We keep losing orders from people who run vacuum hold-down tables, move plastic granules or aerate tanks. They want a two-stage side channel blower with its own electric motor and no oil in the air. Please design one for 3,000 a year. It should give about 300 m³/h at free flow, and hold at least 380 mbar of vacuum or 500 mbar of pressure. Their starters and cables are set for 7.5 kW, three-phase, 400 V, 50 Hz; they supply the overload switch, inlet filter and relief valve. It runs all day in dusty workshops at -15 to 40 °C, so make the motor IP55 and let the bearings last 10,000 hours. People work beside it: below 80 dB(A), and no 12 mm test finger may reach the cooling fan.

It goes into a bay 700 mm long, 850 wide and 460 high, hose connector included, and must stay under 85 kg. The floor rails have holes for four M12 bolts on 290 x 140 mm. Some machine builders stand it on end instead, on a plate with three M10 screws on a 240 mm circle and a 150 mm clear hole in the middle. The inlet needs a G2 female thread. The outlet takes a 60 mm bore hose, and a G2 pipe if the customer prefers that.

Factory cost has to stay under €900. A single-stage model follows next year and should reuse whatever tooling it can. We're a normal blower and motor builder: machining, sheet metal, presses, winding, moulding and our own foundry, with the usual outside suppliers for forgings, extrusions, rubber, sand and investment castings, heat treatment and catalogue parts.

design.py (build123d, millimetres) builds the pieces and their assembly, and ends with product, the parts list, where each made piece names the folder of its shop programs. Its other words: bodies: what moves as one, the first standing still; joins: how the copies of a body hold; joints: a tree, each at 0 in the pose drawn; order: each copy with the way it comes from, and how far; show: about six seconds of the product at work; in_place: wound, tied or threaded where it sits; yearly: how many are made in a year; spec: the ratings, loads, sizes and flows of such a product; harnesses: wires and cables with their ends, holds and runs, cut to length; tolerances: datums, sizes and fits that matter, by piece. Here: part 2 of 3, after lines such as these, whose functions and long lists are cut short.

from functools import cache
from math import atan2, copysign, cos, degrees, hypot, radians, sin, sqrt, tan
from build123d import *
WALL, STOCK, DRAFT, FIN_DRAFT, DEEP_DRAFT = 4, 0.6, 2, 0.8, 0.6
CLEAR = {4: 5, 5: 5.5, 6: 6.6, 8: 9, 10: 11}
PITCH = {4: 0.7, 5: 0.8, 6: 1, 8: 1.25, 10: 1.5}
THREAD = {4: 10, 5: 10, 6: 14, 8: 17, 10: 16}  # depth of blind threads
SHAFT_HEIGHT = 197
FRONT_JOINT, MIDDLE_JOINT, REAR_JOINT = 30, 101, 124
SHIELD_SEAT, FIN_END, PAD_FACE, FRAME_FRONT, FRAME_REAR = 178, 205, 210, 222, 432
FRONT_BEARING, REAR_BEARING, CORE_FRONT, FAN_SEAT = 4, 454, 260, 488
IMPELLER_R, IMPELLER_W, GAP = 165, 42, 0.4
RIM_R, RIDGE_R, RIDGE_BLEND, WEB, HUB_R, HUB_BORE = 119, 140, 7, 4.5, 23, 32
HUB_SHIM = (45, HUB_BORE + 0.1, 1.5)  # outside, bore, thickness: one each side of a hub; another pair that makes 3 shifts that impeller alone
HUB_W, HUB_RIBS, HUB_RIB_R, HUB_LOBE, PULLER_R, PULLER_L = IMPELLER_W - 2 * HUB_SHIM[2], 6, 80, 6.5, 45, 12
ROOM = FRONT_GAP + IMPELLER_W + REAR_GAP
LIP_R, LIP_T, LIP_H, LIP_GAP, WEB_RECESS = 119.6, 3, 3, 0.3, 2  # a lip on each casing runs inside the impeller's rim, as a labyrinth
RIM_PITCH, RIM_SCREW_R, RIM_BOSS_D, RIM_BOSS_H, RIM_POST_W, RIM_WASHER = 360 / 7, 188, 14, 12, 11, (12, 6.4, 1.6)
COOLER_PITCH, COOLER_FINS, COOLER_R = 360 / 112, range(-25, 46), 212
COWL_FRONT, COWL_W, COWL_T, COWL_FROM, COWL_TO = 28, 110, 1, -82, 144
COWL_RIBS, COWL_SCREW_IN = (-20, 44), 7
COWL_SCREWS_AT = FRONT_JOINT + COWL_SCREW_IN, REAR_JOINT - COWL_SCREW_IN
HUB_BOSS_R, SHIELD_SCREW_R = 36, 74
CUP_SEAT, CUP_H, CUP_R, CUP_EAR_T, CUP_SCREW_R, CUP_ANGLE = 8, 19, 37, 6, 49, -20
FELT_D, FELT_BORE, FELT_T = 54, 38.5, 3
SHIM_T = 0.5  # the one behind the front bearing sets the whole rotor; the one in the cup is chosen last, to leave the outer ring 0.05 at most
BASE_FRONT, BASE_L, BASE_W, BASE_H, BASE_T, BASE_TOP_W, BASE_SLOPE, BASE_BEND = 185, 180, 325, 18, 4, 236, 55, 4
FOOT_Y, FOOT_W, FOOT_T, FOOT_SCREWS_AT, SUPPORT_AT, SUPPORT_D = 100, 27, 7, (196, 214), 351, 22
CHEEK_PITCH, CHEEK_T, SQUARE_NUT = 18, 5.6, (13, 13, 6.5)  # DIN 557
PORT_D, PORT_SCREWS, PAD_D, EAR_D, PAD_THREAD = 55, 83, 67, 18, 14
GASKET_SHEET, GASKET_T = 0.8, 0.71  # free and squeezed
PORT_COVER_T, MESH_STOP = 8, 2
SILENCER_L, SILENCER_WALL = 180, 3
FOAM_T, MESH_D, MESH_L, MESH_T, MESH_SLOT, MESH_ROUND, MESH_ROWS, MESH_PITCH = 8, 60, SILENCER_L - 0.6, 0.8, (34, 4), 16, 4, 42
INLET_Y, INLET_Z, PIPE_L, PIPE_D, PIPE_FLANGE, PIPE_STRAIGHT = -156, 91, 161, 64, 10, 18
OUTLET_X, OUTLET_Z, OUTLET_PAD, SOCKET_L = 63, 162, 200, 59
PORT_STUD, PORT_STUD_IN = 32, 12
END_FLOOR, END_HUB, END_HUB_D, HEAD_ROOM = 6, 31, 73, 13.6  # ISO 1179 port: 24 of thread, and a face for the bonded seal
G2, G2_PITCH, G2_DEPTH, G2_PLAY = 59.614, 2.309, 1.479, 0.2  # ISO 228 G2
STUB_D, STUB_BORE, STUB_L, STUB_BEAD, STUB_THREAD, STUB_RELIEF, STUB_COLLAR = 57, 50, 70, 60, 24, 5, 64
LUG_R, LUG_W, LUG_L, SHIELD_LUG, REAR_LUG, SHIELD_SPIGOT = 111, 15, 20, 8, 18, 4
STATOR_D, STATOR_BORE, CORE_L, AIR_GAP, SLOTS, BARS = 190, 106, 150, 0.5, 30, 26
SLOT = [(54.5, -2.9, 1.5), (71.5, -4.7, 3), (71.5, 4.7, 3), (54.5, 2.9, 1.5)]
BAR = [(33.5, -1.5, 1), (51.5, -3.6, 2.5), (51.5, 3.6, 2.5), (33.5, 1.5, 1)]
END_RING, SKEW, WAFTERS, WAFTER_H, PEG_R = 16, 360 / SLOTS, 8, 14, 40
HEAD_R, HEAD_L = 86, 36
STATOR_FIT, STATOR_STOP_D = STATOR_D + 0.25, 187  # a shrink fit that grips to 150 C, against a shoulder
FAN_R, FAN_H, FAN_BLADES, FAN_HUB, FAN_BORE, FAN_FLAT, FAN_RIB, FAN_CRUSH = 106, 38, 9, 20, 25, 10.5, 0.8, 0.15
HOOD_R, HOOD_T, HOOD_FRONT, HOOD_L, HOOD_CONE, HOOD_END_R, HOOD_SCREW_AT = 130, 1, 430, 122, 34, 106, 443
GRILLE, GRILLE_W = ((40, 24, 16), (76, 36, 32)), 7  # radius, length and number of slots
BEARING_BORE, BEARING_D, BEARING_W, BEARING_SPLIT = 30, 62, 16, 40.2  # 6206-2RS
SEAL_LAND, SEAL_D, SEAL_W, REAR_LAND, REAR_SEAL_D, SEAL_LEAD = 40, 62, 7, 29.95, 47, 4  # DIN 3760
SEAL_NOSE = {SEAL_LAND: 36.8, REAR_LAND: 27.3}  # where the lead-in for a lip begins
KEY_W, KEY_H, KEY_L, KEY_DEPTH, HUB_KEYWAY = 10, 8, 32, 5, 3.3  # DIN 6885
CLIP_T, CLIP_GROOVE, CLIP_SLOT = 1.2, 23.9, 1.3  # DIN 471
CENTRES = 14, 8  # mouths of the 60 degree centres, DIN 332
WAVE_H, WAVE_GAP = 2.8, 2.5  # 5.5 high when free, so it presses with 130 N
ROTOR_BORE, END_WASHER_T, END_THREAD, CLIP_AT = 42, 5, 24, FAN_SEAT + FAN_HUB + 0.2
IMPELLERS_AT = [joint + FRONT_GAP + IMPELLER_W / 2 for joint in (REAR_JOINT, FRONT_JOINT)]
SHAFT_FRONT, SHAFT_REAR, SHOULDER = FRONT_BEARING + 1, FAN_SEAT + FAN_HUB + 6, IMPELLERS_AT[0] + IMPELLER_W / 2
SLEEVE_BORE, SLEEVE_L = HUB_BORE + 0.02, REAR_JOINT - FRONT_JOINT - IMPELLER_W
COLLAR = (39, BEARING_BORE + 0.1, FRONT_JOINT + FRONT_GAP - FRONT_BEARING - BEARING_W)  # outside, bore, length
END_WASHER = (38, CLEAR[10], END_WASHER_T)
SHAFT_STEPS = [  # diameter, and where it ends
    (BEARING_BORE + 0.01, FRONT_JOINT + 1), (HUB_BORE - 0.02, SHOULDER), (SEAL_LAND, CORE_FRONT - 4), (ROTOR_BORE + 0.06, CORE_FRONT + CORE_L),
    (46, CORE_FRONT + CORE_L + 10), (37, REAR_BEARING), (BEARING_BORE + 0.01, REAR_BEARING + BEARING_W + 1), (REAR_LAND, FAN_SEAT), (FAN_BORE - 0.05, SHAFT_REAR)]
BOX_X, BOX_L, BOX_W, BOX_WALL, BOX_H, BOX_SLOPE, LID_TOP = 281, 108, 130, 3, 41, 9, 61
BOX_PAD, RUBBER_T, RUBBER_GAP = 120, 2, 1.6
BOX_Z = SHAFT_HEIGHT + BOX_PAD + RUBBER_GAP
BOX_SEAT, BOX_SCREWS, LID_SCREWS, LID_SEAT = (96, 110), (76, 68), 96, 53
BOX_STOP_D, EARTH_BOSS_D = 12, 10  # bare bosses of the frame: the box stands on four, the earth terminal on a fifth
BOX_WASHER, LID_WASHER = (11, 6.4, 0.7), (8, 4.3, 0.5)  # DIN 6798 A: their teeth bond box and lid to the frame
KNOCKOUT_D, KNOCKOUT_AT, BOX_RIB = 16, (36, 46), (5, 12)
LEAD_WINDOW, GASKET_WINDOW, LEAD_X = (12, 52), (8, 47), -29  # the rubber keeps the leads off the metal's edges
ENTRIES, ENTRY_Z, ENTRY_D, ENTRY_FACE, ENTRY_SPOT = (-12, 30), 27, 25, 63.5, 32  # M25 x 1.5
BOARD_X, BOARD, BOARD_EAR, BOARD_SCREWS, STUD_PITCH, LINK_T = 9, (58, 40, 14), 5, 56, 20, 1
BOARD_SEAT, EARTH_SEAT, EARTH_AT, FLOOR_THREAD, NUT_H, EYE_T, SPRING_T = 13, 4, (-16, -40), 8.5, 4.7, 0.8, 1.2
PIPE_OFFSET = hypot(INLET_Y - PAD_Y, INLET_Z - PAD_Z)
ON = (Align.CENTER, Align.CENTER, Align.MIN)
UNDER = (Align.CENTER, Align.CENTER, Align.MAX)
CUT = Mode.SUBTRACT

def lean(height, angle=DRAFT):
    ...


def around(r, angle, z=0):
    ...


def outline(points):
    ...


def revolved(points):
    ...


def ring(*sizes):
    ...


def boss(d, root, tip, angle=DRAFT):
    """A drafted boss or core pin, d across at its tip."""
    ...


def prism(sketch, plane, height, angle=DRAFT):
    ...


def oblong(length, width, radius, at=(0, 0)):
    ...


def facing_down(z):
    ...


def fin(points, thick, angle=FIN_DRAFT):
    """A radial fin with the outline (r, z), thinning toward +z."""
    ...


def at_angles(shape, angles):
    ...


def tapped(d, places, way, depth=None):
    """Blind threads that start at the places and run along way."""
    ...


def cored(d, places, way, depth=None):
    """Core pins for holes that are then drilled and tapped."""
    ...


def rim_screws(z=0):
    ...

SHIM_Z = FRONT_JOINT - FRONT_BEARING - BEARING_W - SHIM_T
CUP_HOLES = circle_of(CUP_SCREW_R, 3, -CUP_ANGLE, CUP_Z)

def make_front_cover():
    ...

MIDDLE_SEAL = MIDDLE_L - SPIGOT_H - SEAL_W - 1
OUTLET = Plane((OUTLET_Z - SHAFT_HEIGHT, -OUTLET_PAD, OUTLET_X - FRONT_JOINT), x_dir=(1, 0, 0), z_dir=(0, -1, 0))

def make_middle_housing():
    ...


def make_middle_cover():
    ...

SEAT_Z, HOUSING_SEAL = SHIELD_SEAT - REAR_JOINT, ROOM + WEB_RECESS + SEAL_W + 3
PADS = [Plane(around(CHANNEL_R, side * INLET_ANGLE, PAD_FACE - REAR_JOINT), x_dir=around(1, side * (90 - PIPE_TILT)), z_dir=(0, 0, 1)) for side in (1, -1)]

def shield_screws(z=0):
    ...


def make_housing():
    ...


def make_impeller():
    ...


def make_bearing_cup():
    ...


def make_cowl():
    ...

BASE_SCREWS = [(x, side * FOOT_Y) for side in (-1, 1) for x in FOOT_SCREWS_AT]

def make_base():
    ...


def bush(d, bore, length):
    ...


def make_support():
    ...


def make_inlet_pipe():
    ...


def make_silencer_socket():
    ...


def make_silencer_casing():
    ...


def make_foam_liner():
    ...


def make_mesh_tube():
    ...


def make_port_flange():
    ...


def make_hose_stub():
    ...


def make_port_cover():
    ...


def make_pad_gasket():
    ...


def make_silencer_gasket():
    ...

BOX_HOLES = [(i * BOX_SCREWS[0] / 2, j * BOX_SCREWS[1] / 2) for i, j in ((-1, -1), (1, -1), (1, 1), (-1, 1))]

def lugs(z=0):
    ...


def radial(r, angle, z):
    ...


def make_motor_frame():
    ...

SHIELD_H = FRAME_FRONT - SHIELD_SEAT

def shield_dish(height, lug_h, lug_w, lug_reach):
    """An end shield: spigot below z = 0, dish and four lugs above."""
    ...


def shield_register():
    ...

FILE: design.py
def front_shield_casting():
    with BuildPart() as shield:
        add(shield_dish(SHIELD_H + STOCK, SHIELD_LUG, LUG_W + 1, LUG_R + 7))
        with Locations(*shield_screws()):
            add(boss(16, SHIELD_H - 1, SHIELD_H - THREAD[8]))
        add(cored(8, shield_screws(SHIELD_H), (0, 0, -1), THREAD[8] - 3), mode=CUT)
        with Locations(*lugs()):
            add(boss(CLEAR[6], SHIELD_LUG, -STOCK), mode=CUT)
        add(boss(2 * HUB_BOSS_R - 1.4, SHIELD_H - 6, SHIELD_H + 1), mode=CUT)
    return shield.part


def make_front_shield():
    with BuildPart() as shield:
        add(front_shield_casting())
        add(shield_register(), mode=CUT)
        add(revolved([(0, 0), (HUB_BOSS_R, 0), (HUB_BOSS_R, SHIELD_H - 0.5), (HUB_BOSS_R + 0.5, SHIELD_H), (140, SHIELD_H), (140, 60), (0, 60)]), mode=CUT)
        with Locations(*shield_screws(SHIELD_H)):
            Hole(4)
    return shield.part


REAR_DISH, REAR_HUB = 30, REAR_BEARING - FRAME_REAR - 2
REAR_FLOOR = REAR_BEARING + BEARING_W + WAVE_GAP - FRAME_REAR
REAR_SEAL_SEAT = REAR_FLOOR + SEAL_W + 1.5
REAR_NOSE, REAR_MOUTH = REAR_SEAL_SEAT + 2.5, 40
REAR_BORES = [(BEARING_D / 2 + 0.5, REAR_HUB), (BEARING_D / 2, REAR_HUB + 0.5), (BEARING_D / 2, REAR_FLOOR), (REAR_SEAL_D / 2 + 0.5, REAR_FLOOR),
              (REAR_SEAL_D / 2, REAR_FLOOR + 1.5), (REAR_SEAL_D / 2, REAR_SEAL_SEAT), (REAR_MOUTH / 2 - 1, REAR_SEAL_SEAT)]


def rear_shield_casting():
    with BuildPart() as shield:
        add(shield_dish(REAR_DISH, REAR_LUG, 8, HOOD_R - HOOD_T - 0.1))
        with Locations(*lugs()):
            add(boss(12, -STOCK, REAR_LUG, 1))
            add(boss(CLEAR[6], REAR_LUG, -STOCK), mode=CUT)
        add(revolved([(0, REAR_HUB), (HUB_BOSS_R + 0.5, REAR_HUB), (HUB_BOSS_R + 1, REAR_DISH - 2), (HUB_BOSS_R, REAR_FLOOR + WALL, 3),
                      (REAR_SEAL_D / 2 + 5, REAR_FLOOR + WALL), (REAR_SEAL_D / 2 + 4.5, REAR_NOSE), (0, REAR_NOSE)]))
        with PolarLocations(0, 8):
            add(fin([(HUB_BOSS_R - 3, REAR_DISH - 1), (86, REAR_DISH - 1), (HUB_BOSS_R - 3, REAR_FLOOR)], 4, 2))
        with PolarLocations(0, 4, 45):  # ribs keep fingers from the fan where the frame's fins part
            add(fin([(STATOR_D / 2 - 2, -STOCK), (HOOD_R - 4, -STOCK), (HOOD_R - 5, 12), (STATOR_D / 2 - 2, 12)], 4, DRAFT))
        add([boss(BEARING_D - 2, REAR_HUB - 1, REAR_FLOOR - STOCK, 1.7), boss(REAR_SEAL_D - 1.4, REAR_FLOOR - 2, REAR_SEAL_SEAT - STOCK),
             boss(REAR_MOUTH, REAR_FLOOR, REAR_NOSE + 1)], mode=CUT)
    return shield.part


def make_rear_shield():
    with BuildPart() as shield:
        add(rear_shield_casting())
        add(shield_register(), mode=CUT)
        add(revolved([(0, REAR_HUB), *REAR_BORES, (0, REAR_SEAL_SEAT)]), mode=CUT)
        for angle in range(0, 360, 90):
            add(tapped(4, [around(HOOD_R - HOOD_T, angle, HOOD_SCREW_AT - FRAME_REAR)], around(-1, angle)), mode=CUT)
    return shield.part


def make_stator_core():
    with BuildPart() as core:
        with BuildSketch():
            Circle(STATOR_FIT / 2)
            Circle(STATOR_BORE / 2, mode=CUT)
            with PolarLocations(0, SLOTS):
                add(outline(SLOT), mode=CUT)
            with PolarLocations(STATOR_BORE / 2, SLOTS):
                Rectangle(5, 2.8, mode=CUT)
        extrude(amount=CORE_L)
    return core.part


def make_winding():
    head = [(SLOT[0][0] - 0.5, -3), (HEAD_R, -3, 6), (HEAD_R, -HEAD_L, 12), (SLOT[0][0] + 2, -HEAD_L, 12)]
    with BuildPart() as winding:  # the room that the coils and their slot liners fill
        with BuildSketch(Plane.XY.offset(-3)):
            with PolarLocations(0, SLOTS):
                add(outline(SLOT))
        extrude(amount=CORE_L + 6)
        add(both_ends(head))
    return winding.part


@cache
def rotor_bars():
    """Skewed by one slot of the stator."""
    bar = Solid.extrude_linear_with_rotation(outline(BAR).face(), (0, 0, 0), (0, 0, CORE_L), SKEW)
    return at_angles(bar, [k * 360 / BARS for k in range(BARS)])


def make_rotor_core():
    with BuildPart() as core:
        add(ring(ROTOR_BORE / 2, STATOR_BORE / 2 - AIR_GAP, 0, CORE_L))
        add(rotor_bars(), mode=CUT)
    return core.part


def both_ends(points):
    return [revolved(points), revolved([(p[0], CORE_L - p[1], *p[2:]) for p in points])]


def end_rings():
    """Each with wafters that stir the air at the winding's head, and pegs for balancing washers."""
    root = END_RING - 1
    with BuildPart() as end:
        add(revolved([(24, 0), (52, 0), (51.8, END_RING, 1.5), (24.8, END_RING, 1.5)]))
        with PolarLocations(0, WAFTERS):
            add(fin([(29, root), (49, root), (48, END_RING + WAFTER_H, 3), (32, END_RING + WAFTER_H, 3)], 4.6, DRAFT))
        with PolarLocations(PEG_R, WAFTERS, 180 / WAFTERS):
            add(boss(5, root, END_RING + 8, 3))
    return [end.part.mirror(Plane.XY), end.part.moved(Pos(0, 0, CORE_L))]


def make_rotor_cage():
    with BuildPart() as cage:
        add(rotor_bars() + end_rings())
    return cage.part


def shaft_outline():
    """(r, z) from the front end to the rear, with a lead-in at each step."""
    first, last = SHAFT_STEPS[0][0] / 2, SHAFT_STEPS[-1][0] / 2
    points = [(first - 0.4, SHAFT_FRONT), (first, SHAFT_FRONT + 1)]
    for (d, z), (d_next, _) in zip(SHAFT_STEPS, SHAFT_STEPS[1:]):
        r, s = d / 2, d_next / 2
        larger = max(d, d_next)
        nose, lead = (SEAL_NOSE[larger] / 2, SEAL_LEAD) if larger in SEAL_NOSE else (max(larger / 2 - 0.4, min(r, s)), 1)
        points += dict.fromkeys([(r, z), (nose, z), (s, z + lead)] if s > r else [(r, z - lead), (nose, z), (s, z)])
    return points + [(last, SHAFT_REAR - 1), (last - 0.4, SHAFT_REAR)]


def make_shaft():
    with BuildPart() as shaft:
        add(revolved([(0, SHAFT_FRONT), *shaft_outline(), (0, SHAFT_REAR)]))
        add(ring(CLIP_GROOVE / 2, FAN_BORE, CLIP_AT, CLIP_AT + CLIP_SLOT), mode=CUT)
        with BuildSketch(Plane.YZ.offset(HUB_BORE / 2 - KEY_DEPTH)):
            with Locations(*[(0, z) for z in IMPELLERS_AT]):
                SlotOverall(KEY_L, KEY_W, rotation=90)
        extrude(amount=KEY_H, mode=CUT)
        with Locations((FAN_FLAT, 0, FAN_SEAT)):
            Box(5, FAN_BORE, SHAFT_REAR - FAN_SEAT, align=(Align.MIN, Align.CENTER, Align.MIN), mode=CUT)
        add(tapped(10, [(0, 0, SHAFT_FRONT)], (0, 0, 1), END_THREAD), mode=CUT)
        for d, z, way in zip(CENTRES, (SHAFT_FRONT, SHAFT_REAR), (1, -1)):
            add(revolved([(0, z), (d / 2, z), (0, z + way * lean(d / 2, 60))]), mode=CUT)
    return shaft.part


def make_spacer_sleeve():
    bore, nose, land = SLEEVE_BORE / 2, SEAL_NOSE[SEAL_LAND] / 2, SEAL_LAND / 2
    return revolved([(bore, 0), (nose, 0), (land, SEAL_LEAD), (land, SLEEVE_L - SEAL_LEAD), (nose, SLEEVE_L), (bore, SLEEVE_L)])


def make_collar():
    return bush(*COLLAR)


def make_end_washer():
    return bush(*END_WASHER)


def make_felt_ring():
    return ring(FELT_BORE / 2, FELT_D / 2, 0, FELT_T)


def make_fan():
    with BuildSketch() as bore:
        Circle(FAN_BORE / 2 + 0.1)
        with Locations((FAN_FLAT + 0.15, 0)):
            Rectangle(5, FAN_BORE, align=(Align.MIN, Align.CENTER), mode=CUT)
    with BuildPart() as fan:
        add([boss(2 * FAN_R, 0, 2.5), boss(FAN_BORE + 6, 0, FAN_HUB, 1)])
        with PolarLocations(0, FAN_BLADES, 180):
            add(fin([(14, 1), (FAN_R - 1, 1), (FAN_R - 3, FAN_H, 10), (50, FAN_H, 10), (22, FAN_HUB - 2), (14, FAN_HUB - 2)], 2.4, 0.6))
        add(prism(bore.sketch, facing_down(FAN_HUB), FAN_HUB, -DEEP_DRAFT), mode=CUT)
        with Locations(*[p for side in (-1, 1) for p in ((FAN_FLAT + FAN_RIB - FAN_CRUSH, 4 * side, 0), around(FAN_BORE / 2 + FAN_RIB - FAN_CRUSH, 120 * side))]):
            Cylinder(FAN_RIB, FAN_HUB, align=ON)  # crush ribs take up the play
    return fan.part


def hood_form(inset, start=0):
    """The fan cover as a solid, that far inside its outer skin."""
    slope = degrees(atan2(HOOD_R - HOOD_END_R, HOOD_CONE))
    return revolved([(0, start), (HOOD_R - inset, start), (HOOD_R - inset, HOOD_L - HOOD_CONE - lean(inset, slope / 2), 8 - inset),
                     (HOOD_END_R - lean(inset, 45 - slope / 2), HOOD_L - inset, 10 - inset), (0, HOOD_L - inset)])


def make_fan_cover():
    with BuildPart() as cover:
        add(hood_form(0))
        add(hood_form(HOOD_T), mode=CUT)
        with BuildSketch(Plane.XY.offset(HOOD_L)):
            for r, length, count in GRILLE:
                with PolarLocations(r, count):
                    RectangleRounded(length, GRILLE_W, 3)
        extrude(amount=-HOOD_T, mode=CUT)
        with Locations(*[radial(HOOD_R, a, HOOD_SCREW_AT - HOOD_FRONT) for a in range(0, 360, 90)]):
            Cylinder(CLEAR[4] / 2, 6, mode=CUT)
    return cover.part


# ---------------------------------------------------------------- terminal box

BOX_RIM = Plane(Pos(0, 0, BOX_H) * Rot(-BOX_SLOPE, 0, 0))
BOARD_HOLES = [(BOARD_X, side * BOARD_SCREWS / 2, BOARD_SEAT) for side in (-1, 1)]
LID_HOLES = [(side * LID_SCREWS / 2, 0, BOX_H) for side in (-1, 1)]
STUDS = [(i * STUD_PITCH, j * STUD_PITCH / 2) for j in (-1, 1) for i in (-1, 0, 1)]


def terminal_box_casting():
    top = LID_TOP - 6
    with BuildPart() as box:
        add(prism(oblong(BOX_L, BOX_W, 7), facing_down(top), top, 1))
        with GridLocations(BOX_L - BOX_WALL, 0, 2, 1):  # a rib under each lid screw
            add(prism(oblong(*BOX_RIB, 1.5), facing_down(top), top, 1))
        add(prism(oblong(BOX_L - 2 * BOX_WALL, BOX_W - 3 * BOX_WALL, 4, (0, -BOX_WALL / 2)), facing_down(top), top - BOX_WALL, 1.3), mode=CUT)
        for x, _, _ in LID_HOLES:
            add(prism(oblong(9.4, 9, 3, (x, 0)), Plane.XY.offset(1), top, DEEP_DRAFT))
        with Locations(*[p[:2] for p in BOARD_HOLES]):
            add(boss(12, 1, BOARD_SEAT))
        with Locations(EARTH_AT):
            add(boss(EARTH_BOSS_D + 2, BOX_WALL, 0, 3), mode=CUT)
        add(prism(oblong(*LEAD_WINDOW, 4, (LEAD_X, 0)), facing_down(BOX_WALL), BOX_WALL, 3), mode=CUT)
        with Locations(*BOX_HOLES):
            add(boss(CLEAR[6], BOX_WALL, 0, 3), mode=CUT)
        add(cored(4, LID_HOLES, (0, 0, -1)) + cored(5, BOARD_HOLES, (0, 0, -1), FLOOR_THREAD + 1), mode=CUT)
        split(bisect_by=BOX_RIM, keep=Keep.BOTTOM)
    return box.part


def make_terminal_box():
    with BuildPart() as box:
        add(terminal_box_casting())
        with Locations(Plane.XZ.offset(ENTRY_FACE)), Locations(*[(x, ENTRY_Z) for x in ENTRIES]):
            Cylinder(ENTRY_SPOT / 2, 5, align=ON, mode=CUT)
            Cylinder(ENTRY_D / 2, 8, align=UNDER, mode=CUT)
        add(tapped(4, LID_HOLES, (0, 0, -1)) + tapped(5, BOARD_HOLES, (0, 0, -1), FLOOR_THREAD), mode=CUT)
    return box.part


def make_lid():
    low, rim = BOX_H - 12, BOX_RIM.offset(RUBBER_GAP)
    with BuildPart() as lip:
        add(prism(oblong(BOX_L + 3, BOX_W + 3, 8), Plane.XY.offset(low), LID_TOP - low))
        split(bisect_by=rim.offset(2.5), keep=Keep.BOTTOM)
    with BuildPart() as hollow:
        add(prism(oblong(BOX_L - 2 * BOX_WALL, BOX_W - 2 * BOX_WALL, 4), Plane.XY.offset(low), LID_TOP - low - 2.5))
        for x, _, _ in LID_HOLES:
            add(prism(oblong(18, 18, 6, (x, 0)), facing_down(LID_TOP), LID_TOP - low), mode=CUT)
    with BuildPart() as knockout:  # a round pad on the front wall; it runs down into the lip to leave the die
        (y, z), r = KNOCKOUT_AT, KNOCKOUT_D / 2
        with BuildSketch(Plane.YZ):
            add(outline([(y - r - 1, low), (y + r + 1, low), (y + r, z + r, r - 0.5), (y - r, z + r, r - 0.5)]))
        extrude(amount=-BOX_L)
        add(prism(oblong(BOX_L + 2, BOX_W, 7), Plane.XY.offset(low), LID_TOP - low), mode=Mode.INTERSECT)
    with BuildPart() as lid:
        add(prism(oblong(BOX_L, BOX_W, 7), Plane.XY.offset(low), LID_TOP - low))
        fillet(lid.edges().group_by(Axis.Z)[-1], 2)
        add(lip.part)
        add(prism(oblong(72, 78, 6), Plane.XY.offset(LID_TOP), 1.2, 10))  # raised field with a round seat for the label
        add(boss(66, LID_TOP + 2, LID_TOP + 0.7, 10), mode=CUT)
        with BuildSketch(Plane.YZ.offset(ENTRIES[1])):  # swell over the gland
            add(outline([(3 - BOX_W / 2, LID_TOP - 1), (3.4 - BOX_W / 2, LID_TOP + 2.5, 1.5), (36 - BOX_W / 2, LID_TOP - 1)]))
        extrude(amount=10, both=True)
        add(knockout.part)
        add(hollow.part, mode=CUT)
        for x, _, _ in LID_HOLES:
            add(prism(oblong(22, 12, 5.5, (x * 1.11, 0)), facing_down(LID_TOP), LID_TOP - LID_SEAT), mode=CUT)
            add(boss(CLEAR[4], low, LID_SEAT, 1.5).moved(Pos(x, 0)), mode=CUT)
        split(bisect_by=rim)
    return lid.part


def make_lid_gasket():
    wide = BOX_W / cos(radians(BOX_SLOPE))
    with BuildPart() as gasket:
        with BuildSketch():
            RectangleRounded(BOX_L, wide, 7)
            RectangleRounded(BOX_L - 10, wide - 10, 3, mode=CUT)
            with GridLocations(LID_SCREWS - 1, 0, 2, 1):
                RectangleRounded(13, 14, 3)
            with GridLocations(LID_SCREWS, 0, 2, 1):
                Circle(CLEAR[4] / 2, mode=CUT)
        extrude(amount=RUBBER_T)
    return gasket.part


def make_box_gasket():
    with BuildPart() as gasket:
        with BuildSketch():
            RectangleRounded(*BOX_SEAT, 7)
            add(oblong(*GASKET_WINDOW, 3, (LEAD_X, 0)), mode=CUT)
            with Locations(*BOX_HOLES, EARTH_AT):
                Circle(BOX_STOP_D / 2 + 0.5, mode=CUT)
        extrude(amount=RUBBER_T)
    return gasket.part


def make_terminal_board():
    length, width, height = BOARD
    with BuildSketch() as hexagon:
        RegularPolygon(4.3, 6, major_radius=False)
    with BuildPart() as board:
        add(prism(oblong(length, width, 4), Plane.XY, height))
        add(prism(oblong(14, BOARD_SCREWS + 14, 6), Plane.XY, BOARD_EAR))
        with Locations(*STUDS):  # the studs' heads sit deep, clear of the earthed box
            add(prism(hexagon.sketch, Plane.XY, height - WALL, 1), mode=CUT)
            add(boss(5.2, 0, height, 1), mode=CUT)
        with GridLocations(0, BOARD_SCREWS, 1, 2):
            add(boss(CLEAR[5], 0, BOARD_EAR, 1), mode=CUT)
    return board.part


def make_link():
    with BuildPart() as link:
        with BuildSketch():
            SlotCenterToCenter(STUD_PITCH, 10)
            with GridLocations(STUD_PITCH, 0, 2, 1):
                Circle(CLEAR[5] / 2, mode=CUT)
        extrude(amount=LINK_T)
    return link.part


# ---------------------------------------------------------------- bought parts

def hexagon_bar(flats, z0, z1):
    with BuildPart() as bar:
        with BuildSketch(Plane.XY.offset(z0)):
            RegularPolygon(flats / 2, 6, major_radius=False)
        extrude(amount=z1 - z0)
    return bar.part


def shank(d, length):
    return [(d / 2, 0), (d / 2, 0.6 - length), (d / 2 - 0.6, -length), (0, -length)]


@cache
def make_cap_screw(d, length):
    head, key = {6: (10, 5), 8: (13, 6)}[d]
    return revolved([(0, d), (head / 2, d, d / 10), (head / 2, 0), *shank(d, length)]) - hexagon_bar(key, 0.45 * d, d)


@cache
def make_pan_screw(d, length):
    head, height = {4: (8, 3.1), 5: (9.5, 3.7)}[d]
    with BuildPart() as screw:
        add(revolved([(0, height), (head / 2, height, 0.4 * d), (head / 2, 0), *shank(d, length)]))
        with Locations((0, 0, height)):
            Box(d, 1, height, mode=CUT)
            Box(1, d, height, mode=CUT)
    return screw.part


@cache
def make_hex_bolt(d, length):
    flats, head = {5: (8, 3.5), 10: (16, 6.4)}[d]
    return hexagon_bar(flats, 0, head) + revolved([(0, 0), *shank(d, length)])


def make_stud():
    return revolved([(0, 0), *shank(8, PORT_STUD)])


def make_square_nut():
    with BuildPart() as nut:
        Box(*SQUARE_NUT, align=ON)
        Hole(4)
    return nut.part


def make_washer(outside, bore, thickness):
    return ring(bore / 2, outside / 2, 0, thickness)


def make_toothed_washer(outside, bore, thickness):
    with BuildPart() as washer:
        add(make_washer(outside, bore, thickness))
        with PolarLocations(outside / 2, 12):
            Box((outside - bore) / 2, 0.5, thickness, align=ON, mode=CUT)
    return washer.part


def make_nut(d):
    flats, height = {5: (8, NUT_H), 8: (13, 6.8)}[d]
    return hexagon_bar(flats, 0, height) - ring(0, d / 2, 0, height)


def make_spring_washer():
    return ring(2.55, 4.6, 0, SPRING_T) - Pos(4, 0, SPRING_T / 2) * Rot(30, 0, 0) * Box(4, 0.3, 4)


def ball_row(play):
    return Pos(0, 0, BEARING_W / 2) * Torus((BEARING_BORE + BEARING_D) / 4, 3.6 + play)


def make_inner_ring():
    return ring(BEARING_BORE / 2, BEARING_SPLIT / 2, 0, BEARING_W) - ball_row(0.02)


def make_outer_ring():
    return ring(BEARING_SPLIT / 2 + 0.3, BEARING_D / 2, 0, BEARING_W) + ball_row(0)


def make_shaft_seal(d, outside):
    r, s = d / 2, outside / 2
    return revolved([(r + 1.5, 0), (s - 0.5, 0), (s, 0.7), (s, SEAL_W), (s - 1.8, SEAL_W), (s - 1.8, 2), (r + 2.4, 2), (r + 2.6, 6.6), (r + 1.6, 6.6), (r, 5), (r + 1.4, 2)])


def make_dry_seal():
    """Two PTFE lips, one turned each way, hold pressure and vacuum without oil."""
    r, s, w = SEAL_LAND / 2, SEAL_D / 2, SEAL_W
    half = [(s, 0.7), (s - 0.5, 0), (r + 3, 0), (r + 3, 2.4), (r + 1.6, 2.2), (r + 0.8, 0.6), (r, 0.8), (r + 1, 3)]
    return revolved(half + [(u, w - z) for u, z in reversed(half)])


def make_wave_washer():
    def wave(r):
        return Edge.make_spline([around(r, a, (WAVE_H - 0.7) / 2 * (1 + cos(radians(3 * a)))) for a in range(0, 360, 10)], periodic=True)
    with BuildPart() as washer:
        extrude(Face.make_surface_from_curves(wave(26.15), wave(30.8)), amount=0.7, dir=(0, 0, 1))
    return washer.part


def make_key():
    with BuildPart() as key:
        with BuildSketch():
            SlotOverall(KEY_L, KEY_W)
        extrude(amount=KEY_H)
    return key.part


def make_circlip():
    r = CLIP_GROOVE / 2
    with BuildPart() as clip:
        with BuildSketch():
            with Locations((0, 0.6)):
                Circle(r + 2.4)
            with Locations((0, -r - 1.5)):
                RectangleRounded(12, 5.5, 1)
                Rectangle(4, 8, mode=CUT)
                with GridLocations(8, 0, 2, 1):
                    Circle(1, mode=CUT)
            Circle(r, mode=CUT)
        extrude(amount=CLIP_T)
    return clip.part


def make_gland():
    with BuildPart() as gland:
        add(revolved([(0, -8), (ENTRY_D / 2, -8), (ENTRY_D / 2, 0), (15.5, 0), (15.5, 2.5), (13, 2.5), (13, 24), (14.5, 24), (14.5, 34, 6), (0, 34)]))
        add([hexagon_bar(30, 2.5, 8), hexagon_bar(30, 12, 25)])
        Hole(7.5)
    return gland.part


def make_blanking_plug():
    with BuildPart() as plug:
        add(revolved([(0, -8), (ENTRY_D / 2, -8), (ENTRY_D / 2, 0), (15, 0), (15, 5, 1.5), (0, 5)]))
        with Locations((0, 0, 5)):
            Box(20, 2.5, 4, rotation=(0, 0, 50), mode=CUT)
    return plug.part


# ---------------------------------------------------------------- places

def aft(x):
    """On the shaft's axis at x, with z toward the fan."""
    return Plane((x, 0, SHAFT_HEIGHT), x_dir=(0, 0, 1), z_dir=(1, 0, 0)).location


def fore(x):
    return aft(x) * Rot(180, 0, 0)


def screw_pairs(places, z):
    return [place * Pos(side * PORT_SCREWS / 2, 0, z) for place in places for side in (-1, 1)]


INLET_PAD, BLANK_PAD = (aft(REAR_JOINT) * pad.location for pad in PADS)
SIDE_PAD = aft(FRONT_JOINT) * OUTLET.location
SILENCERS = [INLET_PAD * Pos(PIPE_OFFSET, 0, PIPE_L + 2 * GASKET_T), SIDE_PAD * Pos(0, 0, SOCKET_L + 2 * GASKET_T)]
PORTS = [place * Pos(0, 0, SILENCER_L + GASKET_T) for place in SILENCERS]
BOX = Pos(BOX_X, 0, BOX_Z)
BOARD_TOP = BOX * Pos(BOARD_X, 0, BOARD_SEAT + BOARD[2])
LINK_TOP = NUT_H + EYE_T + LINK_T  # on each stud: nut, the lead's eye, link, spring washer, nut
EARTH = BOX * Pos(*EARTH_AT, EARTH_SEAT)
SQUEEZED = Pos(0, 0, (GASKET_T - GASKET_SHEET) / 2)
UPWARD = Pos(0, 0, BASE_H - BASE_T) * Rot(180, 0, 0)

if __name__ == "__main__":
    impeller, key, seal, nut, link = make_impeller(), make_key(), make_dry_seal(), make_nut(5), make_link()
    inner_ring, outer_ring = make_inner_ring(), make_outer_ring()
    casing, liner, mesh, flange = make_silencer_casing(), make_foam_liner(), make_mesh_tube(), make_port_flange()
    pad_gasket, silencer_gasket = make_pad_gasket(), make_silencer_gasket()
    assembly = Compound(children=[
        aft(REAR_JOINT) * make_housing(),  # Housing-1
        fore(REAR_JOINT) * make_middle_cover(),  # Middle cover-1
        aft(FRONT_JOINT) * make_middle_housing(),  # Middle housing-1
        fore(FRONT_JOINT) * make_front_cover(),  # Front cover-1
        *[fore(FRONT_JOINT) * Pos(p) * make_cap_screw(6, 120) for p in rim_screws(RIM_BOSS_H + RIM_WASHER[2])],  # Rim screw
        *[fore(FRONT_JOINT) * Pos(p) * make_washer(*RIM_WASHER) for p in rim_screws(RIM_BOSS_H)],  # Rim washer
        fore(CUP_SEAT) * make_bearing_cup(),  # Bearing cup-1
        *[fore(FRONT_JOINT - CUP_EAR_T) * Pos(p) * make_cap_screw(6, 16) for p in CUP_HOLES],  # Cup screw
        *[aft(x) * ring(25, BEARING_D / 2, 0, SHIM_T) for x in (FRONT_BEARING + BEARING_W, FRONT_BEARING - SHIM_T)],  # Shim
        aft(FRONT_JOINT - SHIM_Z) * make_felt_ring(),  # Felt ring-1
        fore(REAR_JOINT + HOUSING_SEAL) * seal,  # Shaft seal-1
        fore(FRONT_JOINT + MIDDLE_SEAL + SEAL_W) * seal,  # Shaft seal-2
        aft(COWL_FRONT) * make_cowl(),  # Cowl-1
        *[aft(x) * radial(COOLER_R + COWL_T, k * COOLER_PITCH, 0) * make_pan_screw(4, 8) for k in COWL_RIBS for x in COWL_SCREWS_AT],  # Cowl screw
        aft(0) * make_shaft(),  # Shaft-1
        *[aft(x) * impeller for x in IMPELLERS_AT],  # Impeller
        *[end(x) * Pos(0, 0, HUB_W / 2) * make_washer(*HUB_SHIM) for x in IMPELLERS_AT for end in (aft, fore)],  # Hub shim
        *[aft(x) * radial(HUB_BORE / 2 - KEY_DEPTH, 0, 0) * key for x in IMPELLERS_AT],  # Key
        aft(IMPELLERS_AT[1] + IMPELLER_W / 2) * make_spacer_sleeve(),  # Spacer sleeve-1
        aft(FRONT_BEARING + BEARING_W) * make_collar(),  # Collar-1
        fore(FRONT_BEARING) * make_end_washer(),  # End washer-1
        fore(FRONT_BEARING - END_WASHER_T) * make_hex_bolt(10, 25),  # End screw, thread lock-1
        *[aft(x) * inner_ring for x in (FRONT_BEARING, REAR_BEARING)],  # Bearing inner ring
        *[aft(x) * outer_ring for x in (FRONT_BEARING, REAR_BEARING)],  # Bearing outer ring
        aft(REAR_BEARING + BEARING_W) * make_wave_washer(),  # Wave washer-1
        aft(FRAME_FRONT) * make_motor_frame(),  # Motor frame-1
        fore(FRAME_FRONT) * make_front_shield(),  # Front shield-1
        aft(FRAME_REAR) * make_rear_shield(),  # Rear shield-1
        *[fore(FRAME_FRONT) * Pos(p) * make_cap_screw(6, 20) for p in lugs(SHIELD_LUG)],  # Front shield screw
        *[aft(FRAME_REAR) * Pos(p) * make_cap_screw(6, 30) for p in lugs(REAR_LUG)],  # Rear shield screw
        *[fore(REAR_JOINT + ROOM + WEB_RECESS) * Pos(p) * make_cap_screw(8, 25) for p in shield_screws()],  # Housing screw, thread lock
        aft(FRAME_REAR + REAR_SEAL_SEAT - SEAL_W) * make_shaft_seal(REAR_LAND, REAR_SEAL_D),  # Rear seal-1
        aft(CORE_FRONT) * make_stator_core(),  # Stator core-1
        aft(CORE_FRONT) * make_winding(),  # Winding-1
        aft(CORE_FRONT) * make_rotor_core(),  # Rotor core-1
        aft(CORE_FRONT) * make_rotor_cage(),  # Rotor cage-1
        aft(FAN_SEAT) * make_fan(),  # Fan-1
        aft(CLIP_AT) * Rot(0, 0, 90) * make_circlip(),  # Circlip-1
        aft(HOOD_FRONT) * make_fan_cover(),  # Fan cover-1
        *[aft(HOOD_SCREW_AT) * radial(HOOD_R, a, 0) * make_pan_screw(4, 8) for a in range(0, 360, 90)],  # Fan cover screw
        BOX * Pos(0, 0, -(RUBBER_T + RUBBER_GAP) / 2) * make_box_gasket(),  # Box gasket-1
        BOX * make_terminal_box(),  # Terminal box-1
        *[BOX * Pos(*p, BOX_WALL) * make_toothed_washer(*BOX_WASHER) for p in BOX_HOLES],  # Box washer
        *[BOX * Pos(*p, BOX_WALL + BOX_WASHER[2]) * make_cap_screw(6, 16) for p in BOX_HOLES],  # Box screw
        BOX * Pos(BOARD_X, 0, BOARD_SEAT) * make_terminal_board(),  # Terminal board-1
        *[BOX * Pos(0, 0, BOARD_EAR) * Pos(p) * make_pan_screw(5, 12) for p in BOARD_HOLES],  # Board screw
        *[BOARD_TOP * Pos(*p, -WALL) * Rot(180, 0, 0) * make_hex_bolt(5, 20) for p in STUDS],  # Terminal stud
        *[BOARD_TOP * Pos(*p, z) * nut for z in (0, LINK_TOP + SPRING_T) for p in STUDS],  # Terminal nut
        *[BOARD_TOP * Pos(x, 0, LINK_TOP - LINK_T) * Rot(0, 0, 90) * link for x, _ in STUDS[:3]],  # Link
        *[place * make_spring_washer() for place in [*(BOARD_TOP * Pos(*p, LINK_TOP) for p in STUDS), EARTH * Pos(0, 0, 2)]],  # Spring washer
        *[EARTH * Pos(0, 0, z) * ring(2.65, 5, 0, 1) for z in (0, 1)],  # Earth washer
        EARTH * Pos(0, 0, 2 + SPRING_T) * make_pan_screw(5, 10),  # Earth screw-1
        BOX * BOX_RIM.offset((RUBBER_GAP - RUBBER_T) / 2).location * make_lid_gasket(),  # Lid gasket-1
        BOX * make_lid(),  # Lid-1
        *[BOX * Pos(x, 0, LID_SEAT) * make_toothed_washer(*LID_WASHER) for x, _, _ in LID_HOLES],  # Lid washer
        *[BOX * Pos(x, 0, LID_SEAT + LID_WASHER[2]) * make_pan_screw(4, 20) for x, _, _ in LID_HOLES],  # Lid screw
        BOX * Pos(ENTRIES[0], -ENTRY_FACE, ENTRY_Z) * Rot(90, 0, 0) * make_blanking_plug(),  # Blanking plug-1
        BOX * Pos(ENTRIES[1], -ENTRY_FACE, ENTRY_Z) * Rot(90, 0, 0) * make_gland(),  # Cable gland-1
        Pos(BASE_FRONT, 0, 0) * make_base(),  # Base-1
        *[Pos(*p) * UPWARD * make_cap_screw(8, 20) for p in BASE_SCREWS],  # Base screw
        *[Pos(x, y, BASE_H + FOOT_T - lean(x - 6 - REAR_JOINT, DEEP_DRAFT)) * make_square_nut() for x, y in BASE_SCREWS],  # Base nut
        Pos(SUPPORT_AT, 0, BASE_H) * make_support(),  # Support-1
        Pos(SUPPORT_AT, 0) * UPWARD * make_cap_screw(8, 70),  # Support screw-1
        *[place * SQUEEZED * pad_gasket for place in (INLET_PAD, BLANK_PAD, SIDE_PAD)],  # Pad gasket
        INLET_PAD * Pos(0, 0, GASKET_T) * make_inlet_pipe(),  # Inlet pipe-1
        *[place * make_stud() for place in screw_pairs([INLET_PAD, SIDE_PAD], PORT_STUD - PORT_STUD_IN)],  # Port stud
        *[place * Rot(0, 0, 30) * make_nut(8) for place in screw_pairs([INLET_PAD, SIDE_PAD], GASKET_T + PIPE_FLANGE)],  # Port nut
        BLANK_PAD * Pos(0, 0, GASKET_T) * make_port_cover(),  # Port cover-1
        *[place * make_cap_screw(8, 20) for place in screw_pairs([BLANK_PAD], GASKET_T + PORT_COVER_T)],  # Port cover screw
        SIDE_PAD * Pos(0, 0, GASKET_T) * make_silencer_socket(),  # Silencer socket-1
        *[place * Pos(0, 0, -GASKET_T) * SQUEEZED * silencer_gasket for place in SILENCERS + PORTS],  # Silencer gasket
        *[place * casing for place in SILENCERS],  # Silencer casing
        *[place * liner for place in SILENCERS],  # Foam liner
        *[place * Pos(0, 0, (SILENCER_L - MESH_L) / 2) * mesh for place in SILENCERS],  # Mesh tube
        *[place * flange for place in PORTS],  # Port flange
        *[place * make_cap_screw(8, 200) for place in screw_pairs(PORTS, END_FLOOR)],  # Silencer screw
        PORTS[1] * Pos(0, 0, END_HUB) * make_hose_stub(),  # Hose stub-1
    ])


# ---------------------------------------------------------------- product

SILVER, A380 = "#b4b2ae paint", "aluminium A380"
FRONT, REAR, SIDE, NEAR, ABOVE, BELOW = [-1, 0, 0], [1, 0, 0], [0, 1, 0], [0, -1, 0], [0, 0, 1], [0, 0, -1]
MADE = {
    **dict.fromkeys(("Housing", "Middle cover", "Middle housing", "Front cover", "Bearing cup", "Motor frame", "Front shield", "Rear shield",
                     "Terminal box", "Lid", "Port flange"), (A380, SILVER)),
    **dict.fromkeys(("Inlet pipe", "Silencer socket"), ("aluminium A356", SILVER)),
    "Impeller": (A380, "aluminium"), "Rotor cage": ("aluminium A356", "aluminium"),
    **dict.fromkeys(("Shaft", "Spacer sleeve"), ("steel C45", "bright steel")),
    **dict.fromkeys(("Collar", "End washer"), ("steel C45", "blackened steel")),
    **dict.fromkeys(("Cowl", "Fan cover"), ("steel DC01", SILVER)),
    **dict.fromkeys(("Base", "Port cover"), ("mild steel S235", SILVER)),
    **dict.fromkeys(("Stator core", "Rotor core"), ("electrical steel M400-50A", "steel")),
    **dict.fromkeys(("Box gasket", "Lid gasket"), ("rubber NBR", "black rubber")),
    **dict.fromkeys(("Pad gasket", "Silencer gasket"), ("aramid paper", "dark grey")),  # rubber-bound aramid fibre sheet
    "Hose stub": ("aluminium 6061-T6", "aluminium"), "Support": ("free-cutting steel 11SMnPb30", "zinc steel"),
    "Silencer casing": ("aluminium 6063-T6", SILVER), "Mesh tube": ("galvanised steel DX51D", "zinc steel"),
    "Foam liner": ("foam", "dark grey"), "Felt ring": ("felt", "light grey"), "Winding": ("copper winding", "copper"),  # the foam is open-cell polyurethane
    "Fan": ("PA6-GF30", "black plastic"), "Terminal board": ("bakelite", "brown plastic"), "Link": ("brass C260", "brass")}

STANDARD = {  # all screws and studs outside the terminal box are set with medium thread lock
    "Rim screw": "ISO4762 M6x120", "Cup screw": "ISO4762 M6x16", "Front shield screw": "ISO4762 M6x20", "Rear shield screw": "ISO4762 M6x30",
    "Housing screw, thread lock": "ISO4762 M8x25", "Base screw": "ISO4762 M8x20", "Rim washer": "ISO7089 M6", "Port cover screw": "ISO4762 M8x20",
    "Support screw": "ISO4762 M8x70", "Silencer screw": "ISO4762 M8x200", "Port stud": "ROD M8x32", "Port nut": "ISO4032 M8",
    "Cowl screw": "ISO7045 M4x8", "Fan cover screw": "ISO7045 M4x8", "Earth screw": "ISO7045 M5x10", "Box screw": "ISO4762 M6x16",
    "Board screw": "ISO7045 M5x12", "Lid screw": "ISO7045 M4x20", "End screw, thread lock": "ISO4017 M10x25", "Earth washer": "ISO7089 M5"}
ENTRY_THREAD = [{"male": True, "d": ENTRY_D, "pitch": 1.5, "from": [0, 0, 0], "to": [0, 0, -8]}]
pieces = {
    **{name: {"folder": name.lower().replace(" ", "_"), "material": material, "finish": finish} for name, (material, finish) in MADE.items()},
    **{name: {"bought": size, "finish": "zinc steel"} for name, size in STANDARD.items()},
    **{name: {"bought": "BEARING 6206"} for name in ("Bearing inner ring", "Bearing outer ring")},  # 2RS C3 with high-temperature grease
    "Base nut": {"bought": "square nut M8, DIN 557", "material": "bolt steel 23MnB4", "finish": "zinc steel", "grams": 6,
                 "threads": [{"male": False, "d": 8, "pitch": PITCH[8], "from": [0, 0, 0], "to": [0, 0, SQUARE_NUT[2]]}]},
    "Box washer": {"bought": "serrated lock washer M6, DIN 6798 A", "material": "spring steel", "finish": "zinc steel", "grams": 0.3},
    "Lid washer": {"bought": "serrated lock washer M4, DIN 6798 A", "material": "spring steel", "finish": "zinc steel", "grams": 0.1},
    "Spring washer": {"bought": "spring lock washer M5, DIN 127 B, 5.1 x 9.2 x 1.2", "material": "spring steel", "finish": "zinc steel", "grams": 0.4},
    "Terminal stud": {"bought": "ISO4017 M5x20", "material": "brass", "finish": "brass"},
    "Terminal nut": {"bought": "ISO4032 M5", "material": "brass", "finish": "brass"},
    "Shaft seal": {"bought": "dry-running shaft seal 40 x 62 x 7, two opposed PTFE lips, FKM-covered case, 5 bar, 200 C", "material": "rubber FKM", "finish": "black rubber", "grams": 27},
    "Rear seal": {"bought": "rotary shaft seal 30 x 47 x 7, type A, FKM", "material": "rubber FKM", "finish": "black rubber", "grams": 16},
    "Hub shim": {"bought": "shim ring 32 x 45 x 1.5, steel, DIN 988", "material": "spring steel", "finish": "bright steel", "grams": 9},
    "Shim": {"bought": "shim ring 50 x 62 x 0.5, steel, DIN 988", "material": "spring steel", "finish": "bright steel", "grams": 4},
    "Wave washer": {"bought": "wave spring washer for bearing 6206, 61.6 x 52.3 x 0.7, 120 N", "material": "spring steel", "finish": "bright steel", "grams": 4.6, "flexible": True},
    "Key": {"bought": "parallel key DIN6885 A 10 x 8 x 32, steel C45", "material": "steel C45", "finish": "bright steel", "grams": 19},
    "Circlip": {"bought": "shaft circlip DIN 471 25 x 1.2, groove 23.9 x 1.3", "material": "spring steel", "finish": "blackened spring steel", "grams": 2, "flexible": True},
    "Cable gland": {"bought": "long-dome nylon gland M25 x 1.5 for cable of 10 to 15 mm, IP68", "material": "PA6", "finish": "light grey", "grams": 19, "threads": ENTRY_THREAD},
    "Blanking plug": {"bought": "blanking plug M25 x 1.5, nylon, IP68", "material": "PA6", "finish": "light grey", "grams": 7, "threads": ENTRY_THREAD}}
pieces["Port flange"]["threads"] = [{"male": False, "d": G2, "pitch": G2_PITCH, "from": [0, 0, MESH_STOP + STUB_RELIEF], "to": [0, 0, END_HUB]}]
pieces["Hose stub"]["threads"] = [{"male": True, "d": G2, "pitch": G2_PITCH, "from": [0, 0, -STUB_THREAD], "to": [0, 0, -STUB_RELIEF]}]


def copies(name, last, first=1):
    return [f"{name}-{k}" for k in range(first, last + 1)]


def put(names, way, travel):
    return {"put": [names] if isinstance(names, str) else names, "from": way, "travel": travel}


def outward(angle):
    return [0, -sin(radians(angle)), cos(radians(angle))]


def silencer_steps(n, way):
    return [put(f"Silencer gasket-{n}", way, 30), *[put(f"{name}-{n}", way, 200) for name in ("Silencer casing", "Foam liner", "Mesh tube")],
            put(f"Silencer gasket-{n + 2}", way, 30), put(f"Port flange-{n}", way, 30), put(copies("Silencer screw", 2 * n, 2 * n - 1), way, 230)]


def point(place, x=0, y=0, z=0):
    return list((place * Pos(x, y, z)).position)


def fits(seat, *rounds):
    """A piece's seat face (r, z) and its round fits (r, z, band), of which the first centres it."""
    return {"general": "ISO 2768-mK", "datums": [list(around(r, 20, z)) for r, z, *_ in (seat, rounds[0])],
            "features": [{"at": list(around(r, 20, z)), "size": band} for r, z, band in rounds]}


def winding_lead(name, net, colour, stud):
    """One end of a phase, from the winding's head through the window to its stud. The links join the ends in delta."""
    (x, y), side = STUDS[stud], 1 if stud > 2 else -1
    across = side * (19 - 7 * (stud % 3))
    start = [BOX_X + LEAD_X, across, SHAFT_HEIGHT + sqrt(HEAD_R ** 2 - across ** 2)]
    return {"name": f"Lead {name}", "after": "Board screw-1",
            "ends": {"coil": {"on": "Winding-1", "by": "weld", "at": start, "out": ABOVE, "after": "Winding-1"},
                     "stud": {"on": f"Terminal stud-{stud + 1}", "by": "ring M5", "at": point(BOARD_TOP, x, y, NUT_H), "out": [0, side, 0], "row": ABOVE}},
            "runs": [["coil", 90 + 24 * (stud % 3), point(BOX, LEAD_X, across, 8), "stud"]],
            "wires": [[net, "coil.1", "stud.1", f"1.5 mm2 silicone 600 V {colour}", 8.7]]}


product = {
    "name": "Two-stage side channel blower, 7.5 kW",
    "yearly": 3000,
    "pieces": pieces,
    "bodies": {"frame": ["Housing-1"],
               "rotor": ["Shaft-1", "Rotor core-1", "Rotor cage-1", "Spacer sleeve-1", "Collar-1", "End washer-1", "End screw, thread lock-1", "Fan-1", "Circlip-1",
                         *copies("Impeller", 2), *copies("Hub shim", 4), *copies("Key", 2), *copies("Bearing inner ring", 2)]},
    # The winding's glue is its varnish
    # Liquid sealant closes the turned joints of casing, cup and shields, the transfer port and the stub's thread
    "joins": [["Stator core-1", "Motor frame-1", "press"], ["Winding-1", "Stator core-1", "glue"], ["Rotor cage-1", "Rotor core-1", "overmould"],
              ["Shaft-1", "Rotor core-1", "press"], ["Shaft-1", "Bearing inner ring-1", "press"], ["Shaft-1", "Bearing inner ring-2", "press"],
              ["Shaft seal-1", "Housing-1", "press"], ["Shaft seal-2", "Middle housing-1", "press"], ["Rear seal-1", "Rear shield-1", "press"],
              ["Fan-1", "Shaft-1", "press"], ["Circlip-1", "Shaft-1", "snap"]],
    "joints": [{"name": "spin", "type": "hinge", "on": "frame", "moves": "rotor", "at": [REAR_BEARING, 0, SHAFT_HEIGHT], "axis": FRONT}],
    "order": [
        {"put": ["Motor frame-1"]},
        {"group": "stator", "steps": [{"put": ["Stator core-1"]}, {"put": ["Winding-1"], "in_place": "wound"}]},
        put("@stator", REAR, 230),  # it drops onto the shoulder of the frame, which is heated to 200 C
        put("Front shield-1", FRONT, 30), put(copies("Front shield screw", 4), FRONT, 60),
        {"group": "housing", "steps": [{"put": ["Housing-1"]}, put("Shaft seal-1", FRONT, 70), put(copies("Port stud", 2), REAR, 50), put(copies("Pad gasket", 2), REAR, 40),
                                       put("Port cover-1", REAR, 40), put(copies("Port cover screw", 2), REAR, 40), put("Inlet pipe-1", REAR, 40),
                                       {"put": copies("Port nut", 2), "path": [[9.5, 0, 0], [0, 15, 48], [60, 0, 0]]}]},
        put("@housing", FRONT, 220), put(copies("Housing screw, thread lock", 4), FRONT, 80),
        # The cage is cast in the core; the rotor is trued and balanced on its shaft
        {"group": "rotor", "steps": [{"put": ["Rotor core-1"]}, put("Rotor cage-1", REAR, 180), put("Shaft-1", REAR, 430),
                                     put(["Bearing inner ring-2", "Bearing outer ring-2"], REAR, 70)]},
